We survey water quality and patrol rivers, lakes and reservoirs from the bank and from hired boats, which is slow and puts staff on the water. We need an unmanned surface survey boat that our own crews launch, run and repair.

1. 120 boats a year, at a middle price. We pay for repairs, so parts under water must come off with hand tools.
2. At most 1.5 m long and 750 mm wide, to fit our vans.
3. At most 45 kg with instruments but no payload. Two people carry it, sometimes loaded.
4. 40 kg of payload, lashed down inside the hull.
5. Runs fully loaded in 300 mm of water. It will hit gravel at 2 m/s; only a cheap, replaceable part may break.
6. Six hours at 1.2 m/s on one charge. The supply is 48 V. Recharging takes two hours at most, with the boat closed.
7. Reaches 4 m/s without payload, and turns on the spot.
8. Follows a planned route or remote control, senses obstacles, sends live pictures from all round, and warns people by light and voice.
9. Carries six water probes (12 V, RS-485, M24 x 1.5 thread, 30 mm across flats) in clean flow, a depth sounder and side-scan sonar.
10. Stays afloat when flooded, even with a full payload of solid steel.
11. IP66, outdoors, in full sun at 30 °C.
12. Fingers can't reach moving blades. A stop on deck cuts the drive without software.

The maker should be a small-craft or equipment firm with machining, sheet metal, welding, composites, plastics forming and moulding, printing and electronics assembly in house or close by, and the usual marine and automation suppliers.

---

**What the water and the crew ask for**

Boat and payload weigh about 80 kg afloat. The loads that size the structure are:
- 360 N on a handle, nearly half of the laden boat
- 185 N of thrust from each drive at rest
- 400 N at the towing eye
- about 1 kN upward under the stern when it runs aground at 2 m/s (an estimate)

**Floating 80 kg in 300 mm of water**

1. *One hull.* Two hulls 1.5 m long and 250 mm wide would float at about 180 mm: 80 kg / (2 x 1.5 x 0.25 x 0.6). Draught doesn't rule them out. But battery, electronics and payload would be split between two sealed hulls, with wiring across open beams. One hull, 1,300 x 636 mm, keeps them together under two lids. I estimate draughts of 125 mm empty and 189 mm laden.

2. *Two small thrusters, no rudder.* One propeller with the disc area of two 90 mm ones would be 127 mm across. It would hang 37 mm deeper and need a rudder, which can't turn the boat on the spot. Two units 340 mm apart steer by their difference in thrust. Each hangs under a flat 84 mm above the keel, so the lowest point is only 54 mm below it: 189 + 54 = 243 mm laden.

3. *Rotomoulded polyethylene, 5 mm thick.* At 120 a year a cast aluminium mould pays and an injection tool of this size doesn't. Laminated hulls would take hand work on each boat and chip on gravel. Polyethylene takes no glue and creeps under bolts, so light gear screws into 51 blind steel inserts moulded into the wall. Thrusters and probe holder pinch the wall between metal plates.

4. *Foam for flooding.* 1.5 kg of foam at 35 kg/m3 fills 43 litres of bow, wings and stern. It needs no glue, since the hull's shape holds it.

**Thrust without a shaft seal**

5. *Flooded direct drive.* A motor inside the hull needs a shaft seal, which silt wears. I put a potted outrunner in the water and screw the propeller to its bell. At 4,500 rpm and 1.5 N m it gives 707 W. The air gap supplies 1.6 N m: 22 kPa x 2 x π x 21² x 26 mm³. At 100 rpm/V, that speed takes 45 V of the 48 V, so top speed falls as the pack empties.

6. *Bearings.* An 8 mm stainless shaft runs in two polymer bushes. Thrust ahead goes to silicon carbide rings: 185 N / 210 mm² = 0.9 MPa. A collar takes the pull astern.

7. *Printed nylon for the wet shapes.* Duct, stator base, cones, guards and propellers are sintered PA12. Seats and bosses that face several ways would need moulds with slides, which a few hundred a year don't repay.

8. *A part that breaks.* A nylon skid ramps down at 25° ahead of each thruster and shoes a folded 4.76 mm aluminium bracket. Four M6 bolts go through the hull into a 204 x 72 mm backing plate.

**Probes in clean flow, heat out of a closed hull**

9. *Flush probe holder.* The six probes stand 34 mm out of the flat keel, between fins 42 mm deep. The skids and forefoot keep the fins off the ground. The milled, anodised holder closes on one O-ring, squeezed 1 - 2.7/3.53 = 24 percent.

10. *The holder is also the cooler.* Air vents big enough to cool the controllers would let in spray. Instead the power shelf stands on a finned heat sink, and that stands on the backing plate of the wet holder, with a thermal pad between plate and holder. A 60 mm fan drives the hull's own air through the fins.

**Lids, load and energy**

11. *Screwed lids.* Vacuum-formed ASA suits the volume. Thirteen and nine screws squeeze the sponge gaskets from 6 to 4 mm. Latches would open faster, but few of them squeeze a long gasket unevenly. Charging goes through a deck socket, so only loading and service call for the screws to come out.

12. *Battery in the middle, payload beside it.* A 48 V, 30 Ah pack holds 1,440 Wh. It sits in a folded tray on four welded bosses. Each side has a 530 x 136 mm shelf for 20 kg. These pieces are laser-cut 5052 aluminium, which needs no tools of its own.

13. *Cameras.* Two geared servos pan 350° and tilt 90° under a dome. The camera needs about 0.028 kg x 9.81 x 0.02 m = 0.005 N m; each servo is rated at 0.1. Their own bearings carry it. Antenna and beacon behind the dome hide up to 2 x asin(45/131) = 40° dead astern, so a fixed camera with a 120° lens looks astern from the aft lid.

14. *Wiring.* Current runs from pack to fuse, deck switch, monitor, contactor and controllers, so the switch cuts the drive by itself. Motor leads leave through glands 258 mm above the keel, above the laden water line. All 22 leads of the control box plug in from outside, so it is wired on the bench.

**Bought**

Motor kits, controllers, battery, switch, contactor, converter, autopilot, radio, router, radar, cameras, servos, probes, sonar, beacon, horn, glands, seals and fasteners.

**Making**

- Hull: rotomoulded round its inserts, routed, drilled in a jig
- Lids: vacuum-formed with 3° draft, then routed
- Tray, shelves, straps, brackets: laser-cut; folded where they have bends
- Thruster tube, bell, shaft, collar: turned
- Probe holder: milled from both sides, anodised
- Gaskets, pads, liners: laser-cut sheet

**Assembly**

1. Mould the hull, weld in fittings and bosses, lay in the backing plates, pour the foam.
2. Fit deck hardware, sonar, then probe holder with heat sink, and the probes.
3. Lower tray, power shelf and payload shelves through the fore hatch.
4. Bolt on the bench-built thrusters, draw their leads up through the transom, add guards and skids.
5. Fit control box and battery, then the lids with their gear.
6. Cap the vents and hold 3 kPa of air.

For service, a thruster comes off with its skid, four bolts, the lead's stern clip and gland nut, and three plugs under the aft lid.

**Check against the brief**

1. Volume: met, since ten hulls a month need only one mould. Hand-tool repair: met, since all gear under water is held by screws, nuts or its own thread. Price: not costed; parts, tools and hours have to be priced before release.
2. Size: met, 1,300 x 636 mm against 1,500 x 750 mm.
3. Mass: met on paper. 35 kg bare, about 39.5 kg with instruments and cables, against 45 kg; to be weighed. Carrying it loaded: not shown. With one handle each, two people put 79.5 x 9.81 / 2 = 390 N on a handle, more than the 360 N it is sized for. Handles and their inserts must be recalculated for that load and for jolts, and strengthened if they fall short.
4. Payload: met only for dense loads, and only once straps are added. Each bay holds 13.5 litres, so 20 kg needs 1.5 kg per litre; water samples stop at about 27 kg in all. Each shelf has slots for three 25 mm straps; the straps aren't in the model yet, and have to be chosen and tested. A load 30 mm too far aft adds about a degree of trim. Must it also carry 40 kg of water samples? That takes a larger hull.
5. Shallow water: 243 mm of the 300 on an even keel, and under 10 mm more for each degree of trim by the stern; to be tested. Grounding from below: to be tested; I estimate the hull wall at half its yield. A sideways blow: missed, since the wall may yield locally at about 0.6 kN. The wall there must be made stronger, so that skid and bracket give way first: a bracket weak enough for today's wall would hardly bear the 1 kN from below. The strength of all three has to be worked out and tested.
6. Endurance: 1,440 Wh / 6 h allows a mean draw of 240 W, to be tested. Charging: 30 Ah / 20 A = 1.5 h before the current tapers, to be tested.
7. Speed: about 4.6 m/s estimated, less what the close guards cost in thrust. Speed and turning to be tested.
8. Route, radar, light and voice: equipment fitted, to be tested afloat. Pictures from all round: met on paper, since the stern camera's 120° span the 40° that the dome camera can't see.
9. Probes and sonar: met for fit. Six M24 x 1.5 threads stand 46 mm apart, for heads 35 mm across corners, and a 12 V RS-485 hub has eight ports for probes, sounder and control box. Flow to be tested.
10. Flooded: missed. About 75 litres displaced carry 39.5 kg of boat and 40 kg of steel, which weighs 35 kg in water: 75 - 39.5 - 35 = 0.5 litres to spare, which is within the error of these figures. It needs more foam, which costs room inside; how much has to be worked out from the weighed boat.
11. IP66: to be tested. The lids give between screws, so the gaskets are squeezed less there; the squeeze left at the widest spacing has to be calculated. Heat: I estimate 70 °C at the controllers at full power, to be tested. The pack is ordered with a protection board that stops the charge at the cells' upper temperature limit; this and a two-hour charge in full sun have to be tested.
12. Fingers: met. With one hoop in the tail cone and 24 ribs in the weed guard, gaps of about 9 mm behind the blades and under 12 mm in front would let slim fingers in, and the blades are only some 30 mm away. Two hoops leave slots under 6 mm, and 34 ribs leave 2 x 54 x sin 5° - 2.5 = 6.9 mm. For adults, ISO 13857 asks for 20 mm behind slots of 6 to 8 mm; the blades stand at least 22 mm behind either guard. Stop: met, since the 275 A deck switch itself opens the 48 V lead to both controllers, which is fused at 60 A.

Two more trade-offs remain. The lid inserts sit close to the rim's wall, so the first mouldings must be cut open to look for voids. The main switch's leads are bolted on, so the aft lid lifts only about 300 mm or stands on its edge until they are undone.

The model that follows doesn't have the payload straps or the further foam yet, nor the stronger hull wall with skids and brackets matched to it. The pack's cut-off when hot and the handles' strength must be proven before any boat is used; straps, foam, hull wall, skids and brackets must be in before the series is released.

design.py (build123d, millimetres) builds the pieces and their assembly, and ends with product, the parts list, where each made piece names the folder of its shop programs. Part 1 of 4:

FILE: design.py
"""Unmanned water-monitoring and patrol boat. x runs aft from the bow tip, -y is port.

Heights are counted from the keel. Ashore the boat rests on its forefoot and on two skids, which reach SKID_DEEP below the keel.
"""

import functools
import math

from build123d import *


# ---- Hull. A plan is the starboard half of an outline: corners (x, y, radius) from bow to stern.
WALL = 5
RAIL_PLAN = [(-15, 0, 70), (100, 165, 300), (400, 300, 1000), (780, 320.5, 1000), (1245, 277, 110), (1313.5, 0, 450)]
SIDE = [(56, -10), (10, 186), (0, 192), (0, 203), (14, 208), (47, 310)]  # (inset from the rail, z)
SIDE_RADII = [-3, 6, 6, -3]  # at the four inner points of SIDE; negative where hollow
STEM_RAKE = 38  # the foot of the side lies this far aft
DECK_Z, HOUSE_Z, RIM_Z = 293, 301, 331
SHEER = [(-20, 211), (492, DECK_Z), (1400, DECK_Z)]
SHEER_R, GUNWALE_R, CHINE_R, EDGE_R, CREST_R, COVE_R = 1800, 10, 14, 9, 8, 4.5
HOUSE_PLAN, HOUSE_LEAN, STEP_X, STEP_R = [(130, 121, 16), (600, 198, 1500), (955, 221, 16)], 4, 172, 8  # the step cuts house and brow off at the front
BROW_PLAN, BROW_Z, BROW_COVE_R = [(140, 34, 12), (260, 34, 12)], 317, 6  # its flat front is the radar's window
RIB_PLAN, RIB_HIGH = [(66, 9, 6), (152, 48, 8)], 4
POCKET_Z = 242
POCKET = [(450, 322), (538, 283), (555, POCKET_Z), (777, POCKET_Z), (794, 285), (880, 322)]
POCKET_BACK = Plane((600, 218, DECK_Z), z_dir=(-0.116, 1, 0.1))
DEADRISE, VEE_Z, VEE_R = 33.5, -52, 100  # V bottom with a flat keel pad
FOREFOOT_X, FOREFOOT_R = 685, 1450
TUNNEL_Z, TUNNEL_RAMP, TUNNEL_Y, TUNNEL_LEAN, TUNNEL_R = 84, (760, 1000, 150), 110, 3, 12  # a flat for a thruster under each quarter; the ramp's foot, knee and radius
KEEL_END, KEEL_END_R = 1195, 40  # the keel between them ends behind the probes, and the flat runs on to the transom, which sets the trim level
SKID_DEEP, SOLE_DEEP = 54, 46  # the skids' shoes, and the brackets' soles above them
# Blind steel inserts stand on pins in the mould, and the wall grows over them unbroken. Their heads take the clamping force
INSERTS = {4: (10, 9, 11, 1), 6: (14, 12, 13, 1.6), 8: (16, 18.5, 18, 2)}  # thread: the body's diameter and depth, the head's diameter and height
NECK_FLATS, NECK_LONG, INSERT_DOME = {4: 6.5, 6: 9, 8: 11}, 3, 0.45  # the dome's radius is in diameters
INSERT_COVER, INSERT_BLEND, FOLD_R = 5.2, 2.1, 1.6  # the hot steel gathers a thicker wall, and the melt rounds the inside's creases
FITTINGS, FITTING_LONG, FITTING_PITCH = {12: 18, 16: 22, 20: 25}, 14, 1.5  # spin-welded, for vents, sockets, drain and glands; thread: diameter of the hole
FITTING_CONE, FITTING_TIGHT = 1, 0.04  # the rest of a fitting's oversize has melted
BOSS_D, BOSS_HIGH = 30, 25  # spin-welded to the inside of the bottom, for the battery tray
FOAM_BOW, FOAM_LEDGE_X, FOAM_Y, FOAM_TOP, VENT_WAY = (245, 240, 90), 285, 152, 292, (40, 255)  # buoyancy in bow, wings and stern
FOAM_BILGE = [(FOAM_LEDGE_X, 92), (385, 92), (485, 40), (485, 0)]  # its top under the control shelf: x, z
FOAM_SILL_Y, FOAM_AFT_Y, FOAM_STERN = (120, 112), 132, (1155, 200, 94)  # under payload and power shelf, and beside that; the stern block's face, shoulder and crown's half-width
FOAM_PLAY = 2  # round the shelves
FOAM_SHRINK, FOAM_TIP_X = 1.2, 30  # it draws off the polyethylene as it cures, and air stays in the bow's tip

# ---- Hatches. Insets count from the lid's outline.
FORE_PLAN = [(213, 116, 28), (600, 181, 1500), (844, 197, 50)]
AFT_PLAN = [(890, 198, 55), (1198, 198, 55)]
LID_Z, MARGIN_Z, SKIRT_Z, LID_T, LID_DRAFT = 339, 336, 323, 4, 3
TRIM_T, TRIM_TOP = 1.2, 331
COAMING_INSET, COAMING_LEAN, COAMING_R, SCREW_INSET, PANEL_INSET = 11, 12, 8, 21.5, 28
LID_HOLE, LID_SCREW_HEAD = 7.5, (12, 1.5)  # the lids float 1.75 each way under wide, flat heads, for heat and shrinkage
GASKET_INSETS, GASKET_T, OPENING_INSET = (36, 46), 6, 48  # soft sponge, squeezed to 4 when the lid meets the inserts
LINER_T, LINER_INSET, LINER_X, LINER_ROOM = 25, 54, 428, 22  # foam under the lids shades the air inside and floats; its front, and the room round what passes it
FORE_SCREW_X, FORE_END_Y = (275, 400, 520, 680, 785), 60
AFT_SCREW_X, AFT_FRONT_Y, AFT_END_Y = (985, 1105), 85, 115

# ---- Deck gear
DOME_X, DOME_R, DOME_T, DOME_CENTRE = 346, 57, 2.5, 10
DOME_FLANGE_D, DOME_FLANGE_T, DOME_LIP_D, DOME_HOLE, DOME_PCD, DOME_TAP_DEEP = 157, 7.5, 126, 100, 138, 4.5
SEAL_T, SEAL_SET = 2, 1.6  # flat rubber gaskets, free and squeezed
SEAL_SUNK = (SEAL_SET - SEAL_T) / 2
SPONGE_SET, SPONGE_STOP = 1.4, 1.3  # sponge pads under the deck gear: squeezed, and where a boss or rim meets the lid
PUCK_X, PUCK_D, BEACON_X, BEACON_D, BEACON_PCD = (477, 1112), 90, 692, 152, 110
WHIP_X, WHIP_Y, WHIP_HIGH = 1025, 98, 158
STERN_CAMERA_AT = (1114, -103)  # sees what antenna and beacon hide from the dome
HORN_X, HORN_PIVOT, HORN_AXIS, HORN_TILT, HORN_FOOT_D = 962, 16.5, 48, 4.5, 62
STIRRUP_T, STIRRUP_R, STIRRUP_INSIDE, STIRRUP_LONG, STIRRUP_EAR, STIRRUP_PITCH = 1.9, 2, 26, 46, 8, 28
SWITCH_AT, SWITCH_SIZE, SWITCH_HIGH, SWITCH_PITCH, SWITCH_HOLE = (1114, 103), 64, 21, 48, 44
BRIDGE_X, HORN_SOCKET_Y, CHARGE_SOCKET_Y, VENT_Y, BRIDGE_VENT_Y, CAP_Z = 870, -45, 185, 234, 90, 10
HANDLE_PITCH, HANDLE_WIDE, HANDLE_T, GRIP_T, HANDLE_FOOT = 180, 24, 7.5, 12, 9
GRIP_GROOVES, GRIP_GROOVE = 8, (16, 2.4, 5)  # across the grip: length, twice the depth, and width
POCKET_HANDLE_AT, POCKET_HANDLE_TURN, DECK_HANDLE_AT, DECK_HANDLE_TURN = (575, 256), 4, (978, 239), -5  # both follow the deck's edge
POCKET_GRIP = [(27, 4.5), (18, 19), (12, 33), (25, 46), (54, 51), (92, 43), (128, 23), (160, 4.5)]
DECK_GRIP = [(23, 4.5), (27, 19), (29, 36), (45, 53), (82, 63), (122, 57), (148, 38), (164, 4.5)]
PLATE_LONG, PLATE_HIGH, PLATE_T, PLATE_EDGE, PLATE_ALONG, PLATE_Z = 226, 48, 3, 6, 207, 255
PLATE_HOLE = 5.5  # the holes are wide, since the hull grows more than the plate
EYE_X, EYE_SHANK = 36, 18
LIGHT_Z, LIGHT_LONG, LIGHT_PITCH, LIGHT_T, LIGHT_LEAD_Y = 271, 220, 200, 10, -65
RADAR_FACE, RADAR_T, RADAR_GAP, RADAR_PITCH = (50, -8, 38), 16, 2, 70  # width, foot and top from the light's middle; the antenna is the part above the light
GLAND_ALONG, GLAND_Z = 150, 258
GLAND_THREAD, GLAND_BORE = 13, 13
LEAD_D, BOOT_D, BOOT_FOOT, BEND_RATIO = 8, 16, 132, 3.2  # cables bend at BEND_RATIO diameters
ELBOW_R, ELBOW_NUT, ELBOW_KNEE = BEND_RATIO * LEAD_D, 16, 14  # the stern glands turn the leads down the transom
DRAIN_Z = 24  # in the keel's aft face, where water gathers when the bow is lifted

# ---- Camera head, heights above the lid
CUP_D, CUP_WELL, CUP_FLOOR, CUP_T, CUP_WAY = 148, 78, -26, 5, (0, -22)
SERVO_CASE, SERVO_EARS, SERVO_EAR_Z, SERVO_HORN, SERVO_PCD = (-6, 17), (-12.5, 23.5), -7, 4, 12
TILT_Z, TILT_Y, CRADLE_T, CAMERA_SIZE, CAMERA_FACE, CAMERA_PITCH = 22, 21, 3, 23, -6, 18

# ---- Thruster, along its own axis from the nozzle's mouth, with x upward
THRUSTER_X, THRUSTER_Y = 1115, 170
PROP_D, PROP_PITCH, BLADES, BLADE_Z, TIP_GAP, HUB_D = 90, 105, 3, 31, 1.5, 55
NOZZLE_WALL, NOZZLE_LONG, PAD_X, GUARD_D = 2.8, 62, 58, 110
PAD_HOLES = [(y, z) for y in (-9, 9) for z in (20, 44)]
STRUTS, FOOT_R, FOOT_WIDE, FOOT_LONG, FOOT_SCREW_R = 4, 50, 10, 14, 52.5
BASE_FRONT, WEB_BACK, FLANGE_BACK, BASE_BACK = -8, -3, 3, 6
FLANGE_D, SPIGOT_D, FLANGE_PCD, LEAD_R, LEAD_HOLE = 41, 18, 31, 14.5, 8.5
TUBE_SCREW_ANGLES, CONE_SCREW_ANGLES, CONE_SEAT = (45, 180, 315), (90, 270), -18
STATOR_D, STATOR_BORE, STATOR_FRONT, TUBE_END, BUSH_D = 42, 16, 7, 36, 10
THRUST_D, THRUST_SEAT_T, BUSH_PROUD = 20, 3, 2  # two silicon carbide rings take the push ahead; the aft bush centres the fixed one
ROTOR_D, YOKE_D, BELL_FRONT, ROTOR_BACK, BELL_BACK, HUB_BACK = 50, 47, 41, 46, 50, 54
BELL_PCD, PILOT_D, END_PLAY = 30, 16, 0.25
BORE_D, JOURNAL_D, SEAT_D, SHAFT_FRONT, SHAFT_HEAD, FLAT_R = 8, 7.96, 8.04, -19, (11, 2), 3.5
COLLAR_D, COLLAR_LONG = 18, 8
GUARD_RIBS, GUARD_SLOT, GUARD_ANGLES, GUARD_R, GUARD_T = 34, 30, (75, 185, 285), 51.5, 4  # the slot, in degrees, lets the lead out; the ribs stand 10 degrees apart, and each screw midway between two
HOOD_WALL, HOOD_PLAY, HOOD_KNEE = 2.5, 1, -28  # over the lead's bight
TAIL_VANES, TAIL_ANGLES, TAIL_R, TAIL_HOOPS = 8, (67.5, 157.5, 247.5, 337.5), 50.3, ((32.3, 33.8), (39.4, 40.9))  # the slots between are under 6 wide
BRACKET_T, BRACKET_R, BRACKET_AT = 4.76, 8, 20  # thickness, bend radius, and its middle along the thruster
BRACKET_LONG, SKID_LONG, SKID_TIP, BRACKET_Y = 198, 110, 70, (-31, 66)  # at the hull, at the skid's heel and tip; inboard edge and outer wall
BRACKET_BOLTS = [(x, y) for x in (-88, 88) for y in (-20, 20)]
BOLT_RING, BOLT_RING_SEAT = (8, 2), (12.7, 1.5)  # an O-ring round each bolt, between roof and hull: bore and cord; its seat's diameter and depth
BACKING_LONG, BACKING_Y, BACKING_T, BACKING_NUT_HOLE = 204, (-42, 30), 4.76, 8.7  # inside the hull, over the whole flat of the tunnel
THRUSTER_Z = TUNNEL_Z - BRACKET_T - PAD_X
# A nylon skid ramps down from the bottom ahead of each thruster and shoes the bracket's sole; it is the piece that breaks.
# Aground at 2 m/s it lifts the stern with 1 kN, and the wall round the backing plate bears 10 MPa, half its yield
RAMP_X, RAMP_ANGLE, RAMP_WIDE, RAMP_DEEP = 835, 25, 10, 33
RAMP_FOOT, RAMP_SCREW_X, RAMP_SCREW_Y = (70, 36, 6), (858, 892), 185  # length, width and thickness on the V bottom
SHOE_X, SHOE_Y, SHOE_NOSE, SHOE_PITCH, SHOE_SUNK = (-95, 33), (-30, 62), 15, 40, 1.5  # from the bracket's middle; the nose's height
# Rubber-lined clips grip each motor lead, on the nozzle and under the stern
CLIP_WIDE, CLIP_BAND, CLIP_BORE, CLIP_LOOP, CLIP_REACH = 12, 0.8, 7.6, 12.6, 12.5  # the reach is from screw to lead
NOZZLE_CLIP_Z, STERN_CLIP_AT = 28, (1248, 111)

# ---- Probes and sonar
# The aluminium holder lies flush in a recess of the keel, and is drawn up on its O-ring from a backing plate inside; its spigot stands in the hull's window
HOLDER_X, HOLDER_SIZE, HOLDER_T, HOLDER_FLANGE, HOLDER_TAP_DEEP = 1044, (238, 114, 19), 12.7, 10, 8.8
BACKING_INSET, GROOVE_INSET, WINDOW_INSET, SPIGOT_INSET = 3, 5.5, 11, 12  # from the holder's outline
HOLDER_CORD, HOLDER_GROOVE = 3.53, (4.8, 2.7)  # for O-ring AS568-265, bore 196.44, which hugs the inner wall: squeezed by 24 percent, and the groove 76 percent full
RECESS_PLAY, RECESS_LEAN, RECESS_R = 2.5, 30, 4
PROBE_X, PROBE_PITCH, PROBE_REACH, PROBE_HIGH = 32, 46, 34, 100  # from the holder's middle; below and above its wet face
PROBES = [(PROBE_X + x, y) for x in (-PROBE_PITCH, 0, PROBE_PITCH) for y in (-PROBE_PITCH / 2, PROBE_PITCH / 2)]
HOLDER_BOLT_X = (-101, *(PROBE_X + k * PROBE_PITCH for k in (-1.5, -0.5, 0.5, 1.5)))
HOLDER_BOLTS = [(x, y) for x in HOLDER_BOLT_X for y in (-39, 39)]
PROBE_THREAD, PROBE_FLATS, PROBE_NECK_HOLE, RING_SEAT = 24, 30, 22, (29.2, 1.5)
CAGE_SIZE, CAGE_T, CAGE_DEEP, CAGE_TOE, CAGE_RAMP = (154, 98, 8), 3, 42, -115, 26  # its fins stay above the line from forefoot to skids
SOUNDER_X, SOUNDER_D, SOUNDER_HIGH, SOUNDER_LEAN, SOUNDER_STEM = 865, 53, 24, 10, 26  # in a well of its own, flush with the keel and ahead of the probes
SIDE_SCAN_AT, SIDE_SCAN_PITCH, SIDE_SCAN_SEAT, SIDE_SCAN_AIM = (760, 140), 116, 8, 60  # the beams point 60 degrees off the plumb line

# ---- Battery tray and payload shelves
SHEET_T, SHEET_R, CLINCH_HOLE = 3.04, 4, 5.4
TRAY_FEET = [(x, y) for x in (545, 755) for y in (-44, 44)]
TRAY_Z = WALL + BOSS_HIGH
FLOOR_Z = TRAY_Z + SHEET_T
TRAY_X, TRAY_Y, TRAY_SIDE_X, LIP_Y, LIP_Z = (501, 820), 88, (550, 785), 114, 115
BULKHEAD_Y, BULKHEAD_Z, LEDGE_X, LEDGE_Y, LEDGE_NECK = 76, 130, 470, 100, 2
BATTERY_X, BATTERY_SIZE, BATTERY_PLAY, PAD_T, PAD_SET = 647, (280, 164, 160), 0.5, 6, 4.5  # the straps squeeze the pad under it; it has play at each side and end
BUFFER_SIZE, BUFFER_T, BUFFER_Z = (120, 40), 2.5, 86
STRAP_Z = FLOOR_Z + PAD_SET + BATTERY_SIZE[2]
STRAP_X, STRAP_WIDE, LIP_SCREW_Y = (595, 735), 36, 105
STOP_X = BATTERY_X + BATTERY_SIZE[0] / 2 + BATTERY_PLAY
STOP_WIDE, STOP_HIGH, STOP_FOOT, STOP_FLARE, STOP_SLOT, STOP_HOLES = 44, 45, 32, (16, 30), 8.5, [(21, -11), (21, 11)]  # the flare's length and angle
LEAK_AT, LEAK_PITCH = (798, -48), 24
PAYLOAD_X, PAYLOAD_Y, PAYLOAD_T, PAYLOAD_R, PAYLOAD_RIM, PAYLOAD_AT = (510, 1040), (96, 232), 1.9, 10, 38, 740  # one on each side, with 13.5 litres of room for 20 kg; the load's best station
PAYLOAD_SCREW_X, LASHING_X, LASHING_Y, LASHING_Z, LASHING_SLOT = (562, 775), (-140, 0, 140), 124, 26, (28, 6)  # slots for 25 mm straps, from the shelf's middle
STRAP_FOOT_Z = LIP_Z + PAYLOAD_T
CLIP_X, LANE_Z, LANE_PITCH, LANES = (575, 720), 52, 5.5, 8  # the harness runs in clips on the tray's sides, under the payload shelves

# ---- Power shelf, under the aft hatch
POWER_HALF = [(850, 80, 8), (934, 80, 4), (934, 124, 8), (1146, 124, 8), (1146, 44, 6), (1019, 44, 8)]  # the notch lets a hand down to the probes
POWER_Z = LIP_Z - SHEET_T
# It stands on a finned heat sink, which stands on the wet probe holder; a fan blows the hull's air down between the fins
SINK_X, SINK_SIZE, SINK_CHEEK, SINK_WEB, SINK_FINS, SINK_FIN, SINK_PITCH, SINK_TAP_DEEP = HOLDER_X + sum(HOLDER_BOLT_X[:2]) / 2, (54, 76), 8, 6, 6, 2.4, 8.6, 11
SINK_SCREWS, GAP_PAD_T = [(x, s * (SINK_SIZE[1] - SINK_CHEEK) / 2) for x in (-16, 16) for s in (-1, 1)], 3
FAN_SIZE, FAN_T, FAN_PITCH, FAN_BORE, FAN_HUB, FAN_BLADES, GRILLE_T = 60, 25, 50, 57, 31, 7, 1.6
HUB_AT, CONTROLLER_AT = (880, 0), (978, 64)
CONTACTOR_AT, MONITOR_AT, CHARGE_GUARD_AT, FUSE_AT = ((1092, y) for y in (-98, -58, 60, 102))
CONTACTOR_PITCH, FUSE_PITCH, HUB_PITCH, CONTROLLER_PITCH, CHARGE_GUARD_PITCH = 64, 82, 134, 92, 62
MONITOR_SIZE, MONITOR_PITCH = (50, 26, 20), 62
CONTROLLER_SIZE, CONTROLLER_LEADS, HUB_SIZE, CHARGE_GUARD_SIZE, CONVERTER_SIZE, CONVERTER_PITCH = (80, 46, 26), 15, (122, 54, 22), (50, 26, 18), (70, 56, 30), 84

# ---- Control box, under the fore hatch; its own x points to starboard and its y forward
SHELF_X, SHELF_Y = (262, 494), 80
SHELF_SCREWS = [(482, y) for y in (-91, 91)]
DAMPER_HIGH, DAMPER_STUD = 15, 10
BOX_X, BOX_SIZE, BOX_WALL, BOX_LID = 378, (160, 240, 78), 3, 12
BOX_Z = BULKHEAD_Z + SHEET_T + DAMPER_HIGH
BOX_FEET = [(x, y) for x in (-58, 58) for y in (-78, 78)]
CARRIER_Z, CARRIER_SCREWS = 11, [(x, y) for x in (-65, 65) for y in (-64, 64)]  # the box's own bosses
BOX_CORNERS = [(x, y) for x in (-70, 70) for y in (-110, 110)]
SOCKET_THREAD, SOCKET_FLATS, PLUG_THREAD, PLUG_D = 16, 19, 12, 15
SOCKET_FIRST, SOCKET_STEP, SOCKET_ROWS, SOCKET_BACK, SOCKET_HIGH, PLUG_LONG = 72, 16, (45, 66), 15, 4, 38  # M12 to IEC 61076-2-101, in two staggered rows
BOX_LEADS = (["bow light", "radar", "servos", "supply", "leak", "port side-scan", "coil", "horn", "port controller", "probes", "monitor"],  # port wall, from the bow
             ["camera", "fore antenna", "beacon", "starboard side-scan", "audio", "radio", "4G", "aft antenna", "starboard controller", "fan", "stern camera"])
COAXIAL = ["fore antenna", "radio", "4G", "aft antenna"]
BOARD_AT, BOARD_X, BOARD_Y, BOARD_T, BOARD_LIFT = (6, 44), (-66, 54), (-40, 60), 1.6, 8
BOARD_HOLES = [(x, y) for x in (BOARD_X[0] + 5, BOARD_X[1] - 5) for y in (BOARD_Y[0] + 5, BOARD_Y[1] - 5)]
BOARD_PLUGS = {"bow light": (-31, 50), "beacon": (-19, 50), "horn": (-7, 50), "coil": (5, 50), "router": (17, 33), "supply": (31, 32), "sonar": (44, 33),
               "radar": (-44, 17), "servos": (-44, 2), "autopilot": (-44, -17), "probes": (44, 8), "leak": (44, -8), "fan": (-56, 25)}
# place, size and sockets
MODULES = {"Autopilot": ((-38, -28), (40, 42, 14), [(-13, 12), (-4, 12), (5, 12), (14, 12), (-12, -10), (12, -10), (0, -10), (0, 1)]),
           "Radio": ((-38, -86), (32, 28, 14), [(0, -8), (10, 6)]),
           "Router": ((30, -30), (56, 60, 14), [(-18, 8), (-6, 8), (6, 8), (-11, -18), (0, -18), (11, -18), (18, 8)]),
           "Sonar transceiver": ((28, -86), (56, 36, 14), [(-18, 0), (-6, 0), (6, 0), (18, 0)])}


def tan(degrees):
    return math.tan(math.radians(degrees))


def cos(degrees):
    return math.cos(math.radians(degrees))


def polar(r, degrees):
    return r * cos(degrees), r * cos(degrees - 90)


def mitre(line, t, closed=False):
    """The polyline moved t to its right."""
    points = [line[-1], *line, line[0]] if closed else [line[0], *line, line[-1]]
    moved = []
    for near in zip(points, points[1:], points[2:]):
        ways = [(Vector(b[:2]) - Vector(a[:2])).normalized() for a, b in zip(near, near[1:]) if a != b]
        first, last = Vector(ways[0].Y, -ways[0].X), Vector(ways[-1].Y, -ways[-1].X)
        shift = (first + last) * (t / (1 + first.dot(last)))
        moved.append((near[1][0] + shift.X, near[1][1] + shift.Y))
    return moved


def shape(corners, plane=Plane.XY):
    """A sketch of corners (u, v) or (u, v, radius)."""
    turn = sum(a[0] * b[1] - a[1] * b[0] for a, b in zip(corners, [*corners[1:], corners[0]]))
    with BuildSketch(plane) as sketch:
        Polygon(*[c[:2] for c in (corners if turn > 0 else corners[::-1])], align=None)
        for u, v, r in (c for c in corners if len(c) > 2 and c[2]):
            fillet(sketch.vertices().sort_by_distance((u, v, 0))[0], r)
    return sketch.sketch


def ring(half, inset=0, aft=0):
    """The whole outline of a plan, moved inward by inset; no corner gets sharper than R4."""
    corners = half + [(x, -y, r) for x, y, r in half[::-1] if y]
    return [(x + aft, y, max(c[2] - inset, 4)) for (x, y), c in zip(mitre(corners, inset, True), corners)]


def plan(half, inset, z, aft=0):
    return shape(ring(half, inset, aft), Plane.XY.offset(z))


def bent(line, t, r, plane):
    """The section of a sheet of thickness t whose right face follows the line, with inside radius r."""
    turns = [0, *((b[0] - a[0]) * (c[1] - b[1]) - (b[1] - a[1]) * (c[0] - b[0]) for a, b, c in zip(line, line[1:], line[2:])), 0]
    right = [(*p, k and r + t * (k > 0)) for p, k in zip(line, turns)]
    left = [(*p, k and r + t * (k < 0)) for p, k in zip(mitre(line, -t), turns)]
    return shape(right + left[::-1], plane)


def turned(*corners, mode=Mode.ADD):
    """Revolves corners (r, z) or (r, z, radius) about z."""
    revolve(shape(list(corners), Plane.XZ), Axis.Z, mode=mode)


def disc(d, z0, z1, mode=Mode.ADD):
    with Locations((0, 0, (z0 + z1) / 2)):
        Cylinder(d / 2, abs(z1 - z0), mode=mode)


def holes(places, d, z0, z1):
    with Locations(*places):
        disc(d, z0, z1, Mode.SUBTRACT)


def posts(places, d, z0, z1):
    with Locations(*places):
        disc(d, z0, z1)


def rectangle(x0, x1, y0, y1, r=0):
    return [(x0, y0, r), (x1, y0, r), (x1, y1, r), (x0, y1, r)]


def centred(long, wide, r=0):
    return rectangle(-long / 2, long / 2, -wide / 2, wide / 2, r)


def slab(corners, z0, z1, mode=Mode.ADD):
    extrude(shape(corners, Plane.XY.offset(z0)), z1 - z0, dir=(0, 0, 1), mode=mode)


def hexagon(flats, z0, z1, mode=Mode.ADD):
    slab([polar(flats / 2 / cos(30), 60 * k) for k in range(6)], z0, z1, mode)


def pair(pitch, way="x"):
    return [(s * pitch / 2, 0) if way == "x" else (0, s * pitch / 2) for s in (-1, 1)]


def circle(pcd, angles):
    return [polar(pcd / 2, a) for a in angles]


def facing(origin, way, x_dir=None):
    return Plane(origin, x_dir=x_dir, z_dir=way).location


# ---------------------------------------------------------------- places
UP, DOWN, FORWARD, AFT = (0, 0, 1), (0, 0, -1), (-1, 0, 0), (1, 0, 0)
SIDES = (-1, 1)  # port, starboard
FLIP = Rot(180, 0, 0)


def on_side(edge, along, z, side):
    """On the flat topside behind that straight of the rail, z pointing outward."""
    a, b = (Vector(x, side * y) for x, y, r in RAIL_PLAN[edge:edge + 2])
    way = (b - a).normalized()
    out = Vector(-way.Y, way.X) * side
    low, high = (a + way * along - out * inset + Vector(0, 0, h) for inset, h in SIDE[-2:])
    return facing(low + (high - low) * ((z - low.Z) / (high.Z - low.Z)), (high - low).cross(way) * side, way)


def on_vee(x, y, side):
    """On the V bottom, z pointing outward and y toward the keel."""
    return facing((x, side * y, VEE_Z + y * tan(DEADRISE)), (0, side * tan(DEADRISE), -1), (side, 0, 0))


def holder_outline(inset=0):
    long, wide, r = HOLDER_SIZE
    return centred(long - 2 * inset, wide - 2 * inset, r - inset)


def beside(half, x, inset):
    """The half-width of a plan at x, moved inward."""
    line = mitre(half, inset)
    (x0, y0), (x1, y1) = next(part for part in zip(line, line[1:]) if x <= part[1][0])
    return round(y0 + (y1 - y0) * (x - x0) / (x1 - x0), 1)


FORE_SCREWS = [(FORE_PLAN[0][0] + SCREW_INSET, 0), *[(x, s * beside(FORE_PLAN, x, SCREW_INSET)) for x in FORE_SCREW_X for s in SIDES],
               *[(FORE_PLAN[-1][0] - SCREW_INSET, s * FORE_END_Y) for s in SIDES]]
AFT_SCREWS = [*[(AFT_PLAN[0][0] + SCREW_INSET, s * AFT_FRONT_Y) for s in SIDES], *[(x, s * beside(AFT_PLAN, x, SCREW_INSET)) for x in AFT_SCREW_X for s in SIDES],
              *[(AFT_PLAN[-1][0] - SCREW_INSET, s * AFT_END_Y) for s in (-1, 0, 1)]]
RIM_NUTS = [Pos(x, y, RIM_Z) for x, y in FORE_SCREWS + AFT_SCREWS]
FOREDECK_SLOPE = math.degrees(math.atan2(SHEER[1][1] - SHEER[0][1], SHEER[1][0] - SHEER[0][0]))
FOREDECK = Pos(0, 0, SHEER[0][1] - SHEER[0][0] * tan(FOREDECK_SLOPE)) * Rot(0, -FOREDECK_SLOPE, 0)
EYE = FOREDECK * Pos(EYE_X, 0, 0)
LIGHT = facing((STEP_X - (HOUSE_Z - LIGHT_Z) * tan(HOUSE_LEAN), 0, LIGHT_Z), (-1, 0, tan(HOUSE_LEAN)), (0, 1, 0))  # its y points down
LIGHT_LEAD, RADAR_SCREWS = LIGHT * Pos(LIGHT_LEAD_Y, 0, 0), [LIGHT * Pos(p) for p in pair(RADAR_PITCH)]  # all under the light's sealing pad
LIGHT_NUTS = [LIGHT * Pos(p) for p in pair(LIGHT_PITCH)]
POCKET_HANDLES = [Pos(POCKET_HANDLE_AT[0], s * POCKET_HANDLE_AT[1], POCKET_Z) * Rot(0, 0, s * POCKET_HANDLE_TURN) for s in SIDES]
DECK_HANDLES = [Pos(DECK_HANDLE_AT[0], s * DECK_HANDLE_AT[1], DECK_Z) * Rot(0, 0, s * DECK_HANDLE_TURN) for s in SIDES]
HANDLE_NUTS = [h * Pos(x, 0, 0) for h in POCKET_HANDLES + DECK_HANDLES for x in (0, HANDLE_PITCH)]
PLATES = [on_side(3, PLATE_ALONG, PLATE_Z, s) for s in SIDES]
PLATE_OUTLINE = centred(PLATE_LONG, PLATE_HIGH, 2)
PLATE_HOLES = [c[:2] for c in centred(PLATE_LONG - 2 * PLATE_EDGE, PLATE_HIGH - 2 * PLATE_EDGE)]
PLATE_NUTS = [plate * Pos(p) for plate in PLATES for p in PLATE_HOLES]
STERN_PORTS = [on_side(4, GLAND_ALONG, GLAND_Z, s) for s in SIDES]
STERN_GLANDS = [port * Rot(0, 0, 90 * s) for port, s in zip(STERN_PORTS, SIDES)]  # x runs down the transom
DRAIN = facing((KEEL_END - (TUNNEL_Z - DRAIN_Z) * tan(TUNNEL_LEAN), 0, DRAIN_Z), (1, 0, -tan(TUNNEL_LEAN)), (0, 1, 0))
VENTS = [*[Pos(BRIDGE_X, s * VENT_Y, DECK_Z) for s in SIDES], Pos(BRIDGE_X, BRIDGE_VENT_Y, HOUSE_Z)]
HORN_SOCKET, CHARGE_SOCKET = (Pos(BRIDGE_X, y, HOUSE_Z) for y in (HORN_SOCKET_Y, CHARGE_SOCKET_Y))
SOUNDER, HOLDER = Pos(SOUNDER_X, 0, SOUNDER_HIGH) * FLIP, Pos(HOLDER_X, 0, 0)
SIDE_SCANS = [on_vee(*SIDE_SCAN_AT, s) for s in SIDES]
STEMS = [SOUNDER, *SIDE_SCANS]
SIDE_SCAN_NUTS = [bar * Pos(p) for bar in SIDE_SCANS for p in pair(SIDE_SCAN_PITCH)]
BRACKETS = [Pos(THRUSTER_X + BRACKET_AT, s * THRUSTER_Y, TUNNEL_Z) * Rot(0, 0, 90 - 90 * s) for s in SIDES]
THRUSTER_BOLTS = [bracket * Pos(p) * FLIP for bracket in BRACKETS for p in BRACKET_BOLTS]
RAMP_NUTS, CLIP_NUTS = [on_vee(x, RAMP_SCREW_Y, s) for s in SIDES for x in RAMP_SCREW_X], [facing((STERN_CLIP_AT[0], s * STERN_CLIP_AT[1], TUNNEL_Z), DOWN, (0, -s, 0)) for s in SIDES]
# the hull's inserts, fittings and plain holes: each place is on the outside, z outward, with its thread or drill
HULL_INSERTS = {4: RIM_NUTS + LIGHT_NUTS + PLATE_NUTS + SIDE_SCAN_NUTS + RAMP_NUTS + CLIP_NUTS, 6: HANDLE_NUTS, 8: [EYE]}
HULL_PORTS = {12: VENTS, 16: [HORN_SOCKET, CHARGE_SOCKET, DRAIN], 20: STERN_PORTS}
FITTING_HOLES = [(place, FITTINGS[d]) for d, places in HULL_PORTS.items() for place in places]
HULL_HOLES = [(LIGHT_LEAD, 6), *[(p, 16.5) for p in STEMS], *[(p, 6.5) for p in THRUSTER_BOLTS]]

THRUSTERS = [facing((THRUSTER_X, s * THRUSTER_Y, THRUSTER_Z), AFT, UP) for s in SIDES]
MOTORS = [t * Rot(0, 0, s * 180 / STRUTS) for t, s in zip(THRUSTERS, SIDES)]  # each lead leaves up and inboard
LEAD_OUT = LEAD_R + 2 * BEND_RATIO * LEAD_D  # the radius at which it passes the nozzle
CLIP_SEATS = [Rot(0, 0, s * 180 / STRUTS) * facing((LEAD_OUT - CLIP_LOOP / 2, s * CLIP_REACH, NOZZLE_CLIP_Z), AFT, (0, s, 0)) for s in SIDES]  # a nozzle has both, and uses the inboard one
NOZZLE_CLIPS, STERN_CLIPS = [t * seat for t, seat in zip(THRUSTERS, CLIP_SEATS)], [nut * Pos(0, 0, INSERTS[4][3]) for nut in CLIP_NUTS]
POWER = Pos(0, 0, POWER_Z + SHEET_T)  # the shelf's upper face
CONTROLLERS = [POWER * Pos(CONTROLLER_AT[0], s * CONTROLLER_AT[1], 0) * Rot(0, 0, 180) for s in SIDES]  # their supply leads point aft
PHASE_SOCKETS, PHASE_PLUG_HIGH = [(CONTROLLER_SIZE[0] / 2 - 8, y) for y in (-9, 0, 9)], 12


def spot(place, x=0, y=0, z=0):
    return (place * Pos(x, y, z)).position


def motor_lead(k):
    """The corners of a motor's lead: from its controller through the stern gland, down the transom, through both clips and under the hood into the nose cone."""
    gland, motor, bend = STERN_GLANDS[k], MOTORS[k], BEND_RATIO * LEAD_D
    fork = spot(CONTROLLERS[k], *PHASE_SOCKETS[1], CONTROLLER_SIZE[2] + 44)  # where its three cores part
    knee, clip = spot(gland, ELBOW_R + ELBOW_NUT + ELBOW_KNEE, 0, ELBOW_R), spot(STERN_CLIPS[k], -CLIP_REACH, 0, CLIP_LOOP / 2)
    return [fork, fork + Vector(0, 0, 56), spot(gland, z=-45), spot(gland, z=ELBOW_R), knee, Vector(knee.X, clip.Y, clip.Z), clip - Vector(2 * CLIP_WIDE, 0),
            *[spot(motor, r, 0, z) for r, z in ((LEAD_OUT, NOZZLE_CLIP_Z + 2 * CLIP_WIDE), (LEAD_OUT, BASE_FRONT - bend), (LEAD_R, BASE_FRONT - bend), (LEAD_R, STATOR_FRONT))]]


DOME = Pos(DOME_X, 0, LID_Z)
DOME_SCREWS = circle(DOME_PCD, range(30, 360, 60))
BEACON_SCREWS = circle(BEACON_PCD, (0, 120, 240))
SWITCH_STUDS = [c[:2] for c in centred(SWITCH_PITCH, SWITCH_PITCH)]
# the lids' holes: x, y, diameter
FORE_LID_HOLES = [*[(DOME_X + x, y, 3.4) for x, y in DOME_SCREWS], (PUCK_X[0], 0, 16.5), (BEACON_X, 0, 8), *[(BEACON_X + x, y, 4.5) for x, y in BEACON_SCREWS]]
AFT_LID_HOLES = [(PUCK_X[1], 0, 16.5), *[(WHIP_X, s * WHIP_Y, 12.2) for s in SIDES], (*STERN_CAMERA_AT, 12.2), *[(HORN_X + x, y, 4.5) for x, y in pair(STIRRUP_PITCH)],
                 *[(SWITCH_AT[0] + x, SWITCH_AT[1] + y, 4.5) for x, y in SWITCH_STUDS]]
FORE_LID_WINDOW, AFT_LID_WINDOW = (DOME_X, 0, DOME_HOLE), (*SWITCH_AT, SWITCH_HOLE)
FORE_LINER_HOLES = [(x, y, d + LINER_ROOM) for x, y, d in FORE_LID_HOLES if x > LINER_X]
AFT_LINER_HOLES = [(x, y, d + LINER_ROOM) for x, y, d in AFT_LID_HOLES[:4]]


# ---------------------------------------------------------------- hull and lids
# Each body takes a depth t: 0 gives the moulded outside, WALL the room inside it, and a negative one the back of the mould.
def mound(half, top, foot, lean, t, inset=0, r=CREST_R):
    with BuildPart() as body:
        loft([plan(half, inset + t / cos(lean) - (top - z) * tan(lean), z) for z in (foot, top - t)], ruled=True)
        fillet(body.edges().group_by(Axis.Z)[-1], r - t)
    return body.part


def bottom(t):
    apex = VEE_Z + t / cos(DEADRISE)
    chine = apex + 400 * tan(DEADRISE)
    vee = shape([(0, apex, VEE_R - t), (400, chine), (400, 400), (-400, 400), (-400, chine)], Plane.YZ.offset(FOREFOOT_X))
    with BuildPart() as body:
        revolve(vee, Axis((FOREFOOT_X, 0, FOREFOOT_R - 30), (0, 1, 0)), 45)
        extrude(vee, 700, dir=AFT)
        split(bisect_by=Plane.XY.offset(t))
        fillet(body.edges().group_by(Axis.Z)[0].filter_by_position(Axis.X, 0, 1350), 20 - t)
    return body.part


def tunnel(t):
    (x0, x1, knee_r), roof = TUNNEL_RAMP, TUNNEL_Z
    end, knee, foot = mitre([(1400, roof), (x1, roof), (x0 - (x1 - x0) * 20 / roof, -20)], t)
    keel = [(400, TUNNEL_Y, KEEL_END_R), (KEEL_END, TUNNEL_Y, KEEL_END_R)]
    with BuildPart() as room:
        extrude(shape([end, (*knee, knee_r + t), foot, (1400, -25)], Plane.XZ), 420, both=True)
        loft([plan(keel, t + (roof - z) * tan(TUNNEL_LEAN), z) for z in (-40, roof + 20)], ruled=True, mode=Mode.SUBTRACT)
        fillet([e for e in creases(room.part) if abs(e.center().Y) < TUNNEL_Y + 20 and e.center().X < KEEL_END + 20 and e.center().Z > 0], TUNNEL_R + t)
    return room.part


def keel_wells(t):
    """The closed recesses in which probe holder and sounder lie flush with the keel."""
    foot = -3
    with BuildPart() as recess:
        grown = RECESS_PLAY + t / cos(RECESS_LEAN) + (HOLDER_FLANGE - foot) * tan(RECESS_LEAN)
        extrude(shape(holder_outline(-grown), Plane.XY.offset(foot)), HOLDER_FLANGE + t - foot, dir=UP, taper=RECESS_LEAN)
        fillet(recess.edges().group_by(Axis.Z)[-1], RECESS_R + t)
    with BuildPart() as well:
        r, top = SOUNDER_D / 2 + RECESS_PLAY + t / cos(SOUNDER_LEAN), SOUNDER_HIGH + t
        turned((0, foot), (r + (SOUNDER_HIGH - foot) * tan(SOUNDER_LEAN), foot), (r - t * tan(SOUNDER_LEAN), top, RECESS_R + t), (0, top))
    return [HOLDER * recess.part, Pos(SOUNDER_X, 0, 0) * well.part]


def pocket(t):
    radii = (0, 22 - t, 0, 0, 22 - t, 0)
    with BuildPart() as room:
        extrude(shape([(*p, r) for p, r in zip(mitre(POCKET, t), radii)], Plane.XZ), 400, dir=(0, 1, 0))
        split(bisect_by=POCKET_BACK.offset(-t))
        ends = [e for e in room.edges() if e.center().Y < 390 and e.center().Z < 315]
        fillet([e for e in ends if abs((e % 0.5).Y) < 0.5 or e.center().Z < POCKET_Z + 1], 10 + t)
    return room.part


def storey(half, top, foot, r, t):
    with BuildPart() as body:
        extrude(plan(half, t / cos(HOUSE_LEAN) - (top - foot) * tan(HOUSE_LEAN), foot), top - t - foot, dir=UP, taper=HOUSE_LEAN)
        fillet(body.edges().group_by(Axis.Z)[-1], r - t)
    return body.part


def deckhouse(t):
    with BuildPart() as house:
        add([storey(HOUSE_PLAN, HOUSE_Z, 225, GUNWALE_R, t), storey(BROW_PLAN, BROW_Z, 285, EDGE_R, t)])
        blend(creases(house.part).filter_by_position(Axis.Z, 290, 400), BROW_COVE_R + t)
        split(bisect_by=Plane(LIGHT).offset(-t), keep=Keep.BOTTOM)
        fillet([e for e in house.faces().sort_by(Axis.X)[0].edges() if e.center().Z > 230], STEP_R - t)
    return house.part


def blend(edges, r):
    """A fillet that the back of the mould goes without."""
    if r > 0:
        fillet(edges, r)


def creases(part):
    """The edges at which two faces meet at an angle."""
    faces = {}
    for face in part.faces():
        for edge in face.edges():
            faces.setdefault(edge, []).append(face)
    return ShapeList(e for e, two in faces.items() if len(two) == 2 and two[0].normal_at(p := e @ 0.5).get_angle(two[1].normal_at(p)) > 2)


@functools.cache
def hull_body(t):
    side, sheer = mitre(SIDE, t), mitre(SHEER, t)
    with BuildPart() as hull:
        # flared side, rail and leaning topside
        loft([plan(RAIL_PLAN, inset, z, STEM_RAKE * (z < 0)) for inset, z in side], ruled=True)
        for (inset, z), r in zip(side[1:-1], SIDE_RADII):
            fillet(hull.edges().filter_by_position(Axis.Z, z - 0.01, z + 0.01), max(abs(r - t), FOLD_R * (t == WALL)))
        # sheer and bottom
        extrude(shape([sheer[0], (*sheer[1], SHEER_R - t), sheer[2], (1400, 400), (-20, 400)], Plane.XZ), 400, both=True, mode=Mode.SUBTRACT)
        add(bottom(t), mode=Mode.INTERSECT)
        edges = creases(hull.part)
        fillet(edges.filter_by_position(Axis.Z, 205, 400), GUNWALE_R - t)
        fillet(edges.filter_by_position(Axis.Z, -1, 205), CHINE_R - t)
        # thruster tunnels, handle pockets and the wells in the keel, which the back of the mould goes without
        recess = pocket(t)
        add([tunnel(t), recess, recess.mirror(Plane.XZ), *(keel_wells(t) if t >= 0 else [])], mode=Mode.SUBTRACT)
        blend(creases(hull.part), (EDGE_R - t) * (t >= 0))
        # deckhouse and foredeck rib, then both coamings
        add([deckhouse(t), FOREDECK * mound(RIB_PLAN, RIB_HIGH, -7, 55, t)])
        blend(creases(hull.part), COVE_R + t)
        add([mound(half, RIM_Z, 285, COAMING_LEAN, t, COAMING_INSET, COAMING_R) for half in (FORE_PLAN, AFT_PLAN)])
        blend(creases(hull.part), COVE_R + t)
    return hull.part


def insert_body(d):
    """What the wall closes round: the hexagonal neck stops it turning, and the domed body pulling out."""
    body_d, deep = INSERTS[d][:2]
    with BuildPart() as body:
        turned((0, -NECK_LONG), (body_d / 2, -NECK_LONG, 0.5), (body_d / 2, -deep, INSERT_DOME * body_d), (0, -deep))
        hexagon(NECK_FLATS[d], -NECK_LONG, 0)
    return body.part


def insert_boss(d, t):
    """The wall, t thick, that grows over an insert."""
    body_d, deep = INSERTS[d][:2]
    with BuildPart() as boss:
        turned((0, -1), (body_d / 2 + t, -1), (body_d / 2 + t, -deep - t, INSERT_DOME * body_d + t), (0, -deep - t))
    return boss.part


def at_inserts(make, *sizes):
    """That shape at every insert."""
    return [place * solid for d, places in HULL_INSERTS.items() for solid in [make(d, *sizes)] for place in places]


def hull_room():
    bosses = at_inserts(insert_boss, INSERT_COVER)
    with BuildPart() as room:
        add(hull_body(WALL))
        add(bosses, mode=Mode.SUBTRACT)
        fillet(creases(room.part), INSERT_BLEND)
    return room.part


def make_hull():
    outside, inside, sockets = hull_body(0), hull_room(), at_inserts(insert_body)
    openings = [extrude(plan(half, OPENING_INSET, RIM_Z + 1), -WALL - 2) for half in (FORE_PLAN, AFT_PLAN)]
    openings.append(HOLDER * extrude(shape(holder_outline(WINDOW_INSET)), HOLDER_FLANGE + WALL + 1))
    with BuildPart() as hull:
        add(outside)
        add(inside, mode=Mode.SUBTRACT)
        add(sockets + openings, mode=Mode.SUBTRACT)
        for d in sorted({d for place, d in HULL_HOLES}):
            holes([place for place, size in HULL_HOLES if size == d], d, -WALL - 1, 2)
        for d in FITTINGS.values():
            with Locations(*[place for place, size in FITTING_HOLES if size == d]):
                CounterSinkHole(d / 2, d / 2 + FITTING_CONE, 2 * WALL, 90)
        with Locations(*RADAR_SCREWS):
            CounterSinkHole(2.25, 4.5, WALL + 1, 90)
    return hull.part

def make_buoyancy_foam():
    # Poured behind formers; it runs right round the boat, so that the hull holds it by its shape, and leaves the bottom bare from the tray aft
    inside, (bow_x, bow_z, bow_y), (way, way_z), (stern_x, stern_z, crown_y) = hull_body(WALL + FOAM_SHRINK), FOAM_BOW, VENT_WAY, FOAM_STERN
    (bay_x0, bay_x1), bay_y, sill_x = (PAYLOAD_X[0] - FOAM_PLAY, PAYLOAD_X[1] + FOAM_PLAY), PAYLOAD_Y[1] + FOAM_PLAY, POWER_HALF[1][0] - FOAM_PLAY
    bosses, plates = at_inserts(insert_boss, INSERT_COVER + INSERT_BLEND), [bracket * Pos(0, 0, WALL) for bracket in BRACKETS]
    with BuildPart() as embedded:
        slab(BACKING_OUTLINE, 0, BACKING_T)
        posts(BRACKET_BOLTS, 14, 0, BACKING_T + 8)  # caps keep it off the nuts
    with BuildPart() as foam:
        add(inside)
        slab(ring(RAIL_PLAN, SIDE[-2][0] + WALL), 0, FOAM_TOP, Mode.INTERSECT)  # it doesn't run into the rail's fold
        # bow, a ledge for the control shelf, and the bilge under it
        slab(rectangle(0, FOAM_TIP_X, -bow_y, bow_y), 0, 400, Mode.SUBTRACT)
        slab(rectangle(STEP_X - 12, bow_x, -bow_y, bow_y), bow_z, 400, Mode.SUBTRACT)
        slab(rectangle(bow_x, FOAM_LEDGE_X, -FOAM_Y, FOAM_Y), bow_z, 400, Mode.SUBTRACT)
        slab(rectangle(bow_x, FOAM_LEDGE_X, -bow_y, bow_y), BULKHEAD_Z, 400, Mode.SUBTRACT)
        extrude(shape([*FOAM_BILGE, (bay_x0, 0), (bay_x0, 400), (FOAM_LEDGE_X, 400)], Plane.XZ), FOAM_Y, both=True, mode=Mode.SUBTRACT)
        # the middle, the payload bays, and sills under the shelves
        slab(rectangle(bay_x0, sill_x, -FOAM_SILL_Y[0], FOAM_SILL_Y[0]), 0, 400, Mode.SUBTRACT)
        slab(rectangle(sill_x, stern_x, -FOAM_SILL_Y[1], FOAM_SILL_Y[1]), 0, 400, Mode.SUBTRACT)
        slab(rectangle(sill_x, stern_x, -FOAM_AFT_Y, FOAM_AFT_Y), POWER_Z, 400, Mode.SUBTRACT)
        slab(rectangle(bay_x0, bay_x1, -bay_y, bay_y), LIP_Z, 400, Mode.SUBTRACT)
        # stern block, with a trough for each motor lead; the keel under it stays open to the drain
        for s in SIDES:
            slab(rectangle(bay_x1, 1400, *sorted((s * crown_y, s * (FOAM_Y + 10)))), stern_z, 400, Mode.SUBTRACT)
        slab(rectangle(stern_x, KEEL_END + 2, -FOAM_SILL_Y[1], FOAM_SILL_Y[1]), 0, POWER_Z - 16, Mode.SUBTRACT)
        # room at the vents and the side-scans' nuts
        slab(rectangle(BRIDGE_X - way / 2, BRIDGE_X + way / 2, -VENT_Y - way / 2, VENT_Y + way / 2), way_z, 400, Mode.SUBTRACT)
        slab(rectangle(SIDE_SCAN_AT[0] - way, SIDE_SCAN_AT[0] + way, -SIDE_SCAN_AT[1] - way / 2, SIDE_SCAN_AT[1] + way / 2), 0, LIP_Z, Mode.SUBTRACT)
        add(bosses + [place * embedded.part for place in plates], mode=Mode.SUBTRACT)
    return foam.part


def lid_body(half, t, foot):
    """A lid as a solid, t under its outside and down to the height foot."""
    with BuildPart() as body:
        loft([plan(half, TRIM_T + t + (z - SKIRT_Z) * tan(LID_DRAFT), z) for z in (foot, MARGIN_Z - t)], ruled=True)
        fillet(body.edges().group_by(Axis.Z)[-1], 6.5 - t)
        step = PANEL_INSET + t * tan(15)
        loft([plan(half, step, MARGIN_Z - t), plan(half, step + (LID_Z - MARGIN_Z) / tan(30), LID_Z - t)], ruled=True)
        fillet(body.edges().group_by(Axis.Z)[-1], 14 - t)
    return body.part


def lid(half, screws, openings):
    with BuildPart() as part:
        add(lid_body(half, 0, SKIRT_Z))
        add(lid_body(half, LID_T, SKIRT_Z - 1), mode=Mode.SUBTRACT)
        holes(screws, LID_HOLE, MARGIN_Z - LID_T - 1, MARGIN_Z + 1)
        for x, y, d in openings:
            holes([(x, y)], d, LID_Z - LID_T - 1, LID_Z + 1)
    return part.part


def make_fore_lid():
    return lid(FORE_PLAN, FORE_SCREWS, [FORE_LID_WINDOW, *FORE_LID_HOLES])


def make_aft_lid():
    return lid(AFT_PLAN, AFT_SCREWS, [AFT_LID_WINDOW, *AFT_LID_HOLES])


def hatch_gasket(half):
    with BuildPart() as gasket:
        slab(ring(half, GASKET_INSETS[0]), 0, GASKET_T)
        slab(ring(half, GASKET_INSETS[1]), 0, GASKET_T, Mode.SUBTRACT)
    return gasket.part


def make_fore_gasket():
    return hatch_gasket(FORE_PLAN)


def make_aft_gasket():
    return hatch_gasket(AFT_PLAN)


def lid_liner(half, notches, openings):
    with BuildPart() as liner:
        slab(ring(half, LINER_INSET), 0, LINER_T)
        for notch in notches:
            slab(notch, 0, LINER_T, Mode.SUBTRACT)
        for x, y, d in openings:
            holes([(x, y)], d, 0, LINER_T)
    return liner.part


def make_fore_liner():
    """It begins behind the camera."""
    return lid_liner(FORE_PLAN, [rectangle(0, LINER_X, -200, 200)], FORE_LINER_HOLES)


def make_aft_liner():
    """It is cut away for the main switch and the horn's nuts."""
    x, y = (at - (SWITCH_PITCH + LINER_ROOM) / 2 for at in SWITCH_AT)
    horn = rectangle(0, HORN_X + (STIRRUP_PITCH + LINER_ROOM) / 2, -LINER_ROOM / 2, LINER_ROOM / 2, 8)
    return lid_liner(AFT_PLAN, [rectangle(x, 1200, y, 200, 8), horn], AFT_LINER_HOLES)


def make_edge_trim(half):
    groove = TRIM_T + LID_T + 0.3
    with BuildPart() as trim:
        slab(ring(half), SKIRT_Z - TRIM_T, TRIM_TOP)
        fillet(trim.edges().group_by(Axis.Z)[0], 1)
        slab(ring(half, groove + TRIM_T), SKIRT_Z - 2, TRIM_TOP, Mode.SUBTRACT)
        slab(ring(half, TRIM_T), SKIRT_Z + 4, TRIM_TOP, Mode.SUBTRACT)
        extrude(plan(half, TRIM_T, SKIRT_Z) - plan(half, groove, SKIRT_Z), 4, dir=UP, mode=Mode.SUBTRACT)
    return trim.part


# ---------------------------------------------------------------- deck fittings
def handle_half(share):
    """Half the thickness at that share of a handle's length; it swells toward the grip, where it bends most."""
    return (HANDLE_T + (GRIP_T - HANDLE_T) * math.sin(math.pi * share) ** 2) / 2


def handle(grip):
    with BuildPart() as part:
        with BuildSketch(Plane.XZ):
            with BuildLine():
                spine = Spline(*grip, mode=Mode.PRIVATE)
                faces = [[spine @ (k / 24) + (spine % (k / 24)).cross(Vector(UP)) * s * handle_half(k / 24) for k in range(25)] for s in SIDES]
                for face in faces:
                    Spline(*face)
                for k in (0, -1):
                    Line(faces[0][k], faces[1][k])
            make_face()
        extrude(amount=HANDLE_WIDE / 2, both=True)
        fillet([e for e in part.edges().filter_by(GeomType.BSPLINE) if e.length > 100], 2)
        grooves = [0.3 + 0.06 * k for k in range(GRIP_GROOVES)]
        with Locations(*[facing(((spine @ u).X, 0, (spine @ u).Y), ((spine % u).X, 0, (spine % u).Y), (0, 1, 0)) * Pos(0, handle_half(u)) for u in grooves]):
            Box(*GRIP_GROOVE, mode=Mode.SUBTRACT)
        half = HANDLE_WIDE / 2 + 1
        for tip, heel in ((-12, grip[0][0] + 7), (HANDLE_PITCH + 12, grip[-1][0] - 10)):
            slab([(tip, -half, 11), (heel, -half, 3), (heel, half, 3), (tip, half, 11)], 0, HANDLE_FOOT)
        screws = [(0, 0), (HANDLE_PITCH, 0)]
        holes(screws, 6.6, 0, HANDLE_FOOT)
        holes(screws, INSERTS[6][2] + 1, 0, INSERTS[6][3])  # room for the insert's head
    return part.part


def make_pocket_handle():
    return handle(POCKET_GRIP)


def make_deck_handle():
    return handle(DECK_GRIP)


def make_side_plate():
    with BuildPart() as plate:
        slab(PLATE_OUTLINE, 0, PLATE_T)
        holes(PLATE_HOLES, PLATE_HOLE, 0, PLATE_T)
    return plate.part


def make_bow_eye():
    """Its collar is drawn down on the head of its insert, metal on metal."""
    with BuildPart() as eye:
        turned((0, -EYE_SHANK), (3.3, -EYE_SHANK), (4, 0.7 - EYE_SHANK), (4, 0), (8, 0), (8, 2), (4.5, 6), (0, 6))
        with Locations(Location((0, 0, 13), (0, 90, 0))):
            Torus(8.5, 3)
    return eye.part


def make_bow_light():
    with BuildPart() as light:
        slab(centred(LIGHT_LONG, 26, 4), 0, LIGHT_T)
        fillet(light.edges().group_by(Axis.Z)[-1], 2)
        add(make_bow_light_lens(), mode=Mode.SUBTRACT)
        holes(pair(LIGHT_PITCH), 4.5, 0, LIGHT_T)
        holes(pair(LIGHT_PITCH), INSERTS[4][2] + 1, 0, INSERTS[4][3])
        holes(pair(LIGHT_PITCH), 8.5, LIGHT_T - 3, LIGHT_T)
    return light.part


def make_bow_light_lens():
    with BuildPart() as lens:
        slab(centred(LIGHT_PITCH - 20, 16, 3), LIGHT_T - 2, LIGHT_T)
        slab(centred(LIGHT_PITCH - 17, 19, 3), LIGHT_T - 4, LIGHT_T - 2)
        with Locations((0, 0, LIGHT_T - 1)), GridLocations(20, 0, 9, 1):
            Cylinder(4, 2, align=(Align.CENTER, Align.CENTER, Align.MIN))
    return lens.part


def make_elbow_gland():
    """M20 x 1.5, with its sealing ring; the elbow swivels on the threaded foot, and its outlet is along x."""
    outlet = Plane((ELBOW_R, 0, ELBOW_R), z_dir=AFT)
    with BuildPart() as nut:
        turned((GLAND_BORE / 2, 0), (11, 0), (11, ELBOW_NUT, 3), (GLAND_BORE / 2, ELBOW_NUT))
        hexagon(23, 1, 9)
    with BuildPart() as gland:
        turned((0, -GLAND_THREAD), (9.3, -GLAND_THREAD), (10, 0.7 - GLAND_THREAD), (10, 0), (12.5, 0), (12.5, 1), (0, 1))
        hexagon(25, 1, 6.5)
        add(outlet.location * nut.part)
        for d, mode in ((18, Mode.ADD), (GLAND_BORE, Mode.SUBTRACT)):
            with BuildSketch():
                Circle(d / 2)
            revolve(axis=Axis((ELBOW_R, 0, 0), (0, 1, 0)), revolution_arc=90, mode=mode)
        holes([Location(), outlet.location * Pos(0, 0, GLAND_THREAD)], GLAND_BORE, -GLAND_THREAD, 0)
    return gland.part


def make_lead_boot():
    """Follows the motor lead, which leaves its gland along x; the gland squeezes its neck onto the lead."""
    bend, knee, foot = motor_lead(1)[3:6]
    turn, drop = (knee - bend).get_angle(foot - knee), knee.Z - BOOT_FOOT
    with BuildLine() as path:
        FilletPolyline((0, 0), (ELBOW_KNEE, 0), Vector(ELBOW_KNEE, 0) + Vector(polar(drop, turn)), radius=BEND_RATIO * LEAD_D)
    spine = path.wire()
    with BuildPart() as boot:
        with BuildSketch(Plane.YZ):
            Circle(BOOT_D / 2)
            Circle(LEAD_D / 2 + 0.2, mode=Mode.SUBTRACT)
        sweep(path=spine)
        with BuildSketch(Plane.YZ):
            Circle(GLAND_BORE / 2 + 0.3)
            Circle(LEAD_D / 2, mode=Mode.SUBTRACT)
        extrude(amount=2 - ELBOW_NUT)
        with Locations(*[facing(spine @ (k / 8), spine % (k / 8) + Vector(0, 0, 0.3)) for k in range(1, 8)]):
            Torus(BOOT_D / 2 + 0.8, 2, mode=Mode.SUBTRACT)  # grooves between the ribs
    return boot.part


def make_vent():
    with BuildPart() as vent:
        turned((0, 20), (9, 20, 2), (9, 5), (7, 5), (7, 3), (9.5, 3), (9.5, 0), (6, 0), (6, -12), (3, -12), (3, 10), (0, 10))
    return vent.part


def make_horn_socket():
    with BuildPart() as socket:
        turned((0, -18), (6, -18), (6, -14), (8, -14), (8, 0), (14, 0), (14, 4), (11.5, 4), (11.5, 8), (14, 8), (14, 26, 2), (10, 26), (9, 36), (4.5, 52), (0, 52))
        with Locations((0, 0, 16)), PolarLocations(14.4, 12):
            Cylinder(1.4, 14, mode=Mode.SUBTRACT)
    return socket.part


def make_charge_socket():
    with BuildPart() as socket:
        turned((0, -18), (6, -18), (6, -14), (8, -14), (8, 0), (13, 0), (13, 4), (11.5, 4), (11.5, CAP_Z), (10, CAP_Z), (10, 22), (7.5, 22), (7.5, CAP_Z), (0, CAP_Z))
    return socket.part


def make_charge_cap():
    with BuildPart() as cap:
        turned((10, CAP_Z), (14, CAP_Z), (14, 25, 2), (0, 25), (0, 22.5), (10, 22.5))
        with Locations((0, 0, CAP_Z + 6)), PolarLocations(14.4, 12):
            Cylinder(1.2, 12, mode=Mode.SUBTRACT)
    return cap.part


def make_drain():
    with BuildPart() as drain:
        turned((0, 6), (9, 6), (9, 3), (11, 3, 1), (11, 0), (8, 0), (8, -14), (5.5, -14), (5.5, 0), (0, 0))
        slab(centred(3, 16, 1), 6, 12)
    return drain.part


# the pads under the deck gear: outside diameter or outline, and holes (x, y, diameter)
PUCK_BOSS, BEACON_BOSS, SWITCH_BOSS = 22, 9, 7
ANTENNA_PAD = (PUCK_D - 2, [(0, 0, PUCK_BOSS + 0.4)])
BEACON_PAD = (BEACON_D - 2, [(0, 0, 20), *[(x, y, BEACON_BOSS + 0.4) for x, y in BEACON_SCREWS]])
SWITCH_PAD = (centred(SWITCH_SIZE - 1, SWITCH_SIZE - 1, 8), [(0, 0, SWITCH_HOLE), *[(x, y, SWITCH_BOSS + 0.4) for x, y in SWITCH_STUDS]])
HORN_PAD = (HORN_FOOT_D, [(x, y, 4.2) for x, y in pair(STIRRUP_PITCH)])


def deck_pad(outline, openings):
    with BuildPart() as pad:
        (slab if isinstance(outline, list) else disc)(outline, 0, SEAL_T)
        for x, y, d in openings:
            holes([(x, y)], d, 0, SEAL_T)
    return pad.part


def make_horn_pad():
    return deck_pad(*HORN_PAD)


def make_antenna_pad():
    return deck_pad(*ANTENNA_PAD)


def make_beacon_pad():
    return deck_pad(*BEACON_PAD)


def make_switch_pad():
    return deck_pad(*SWITCH_PAD)
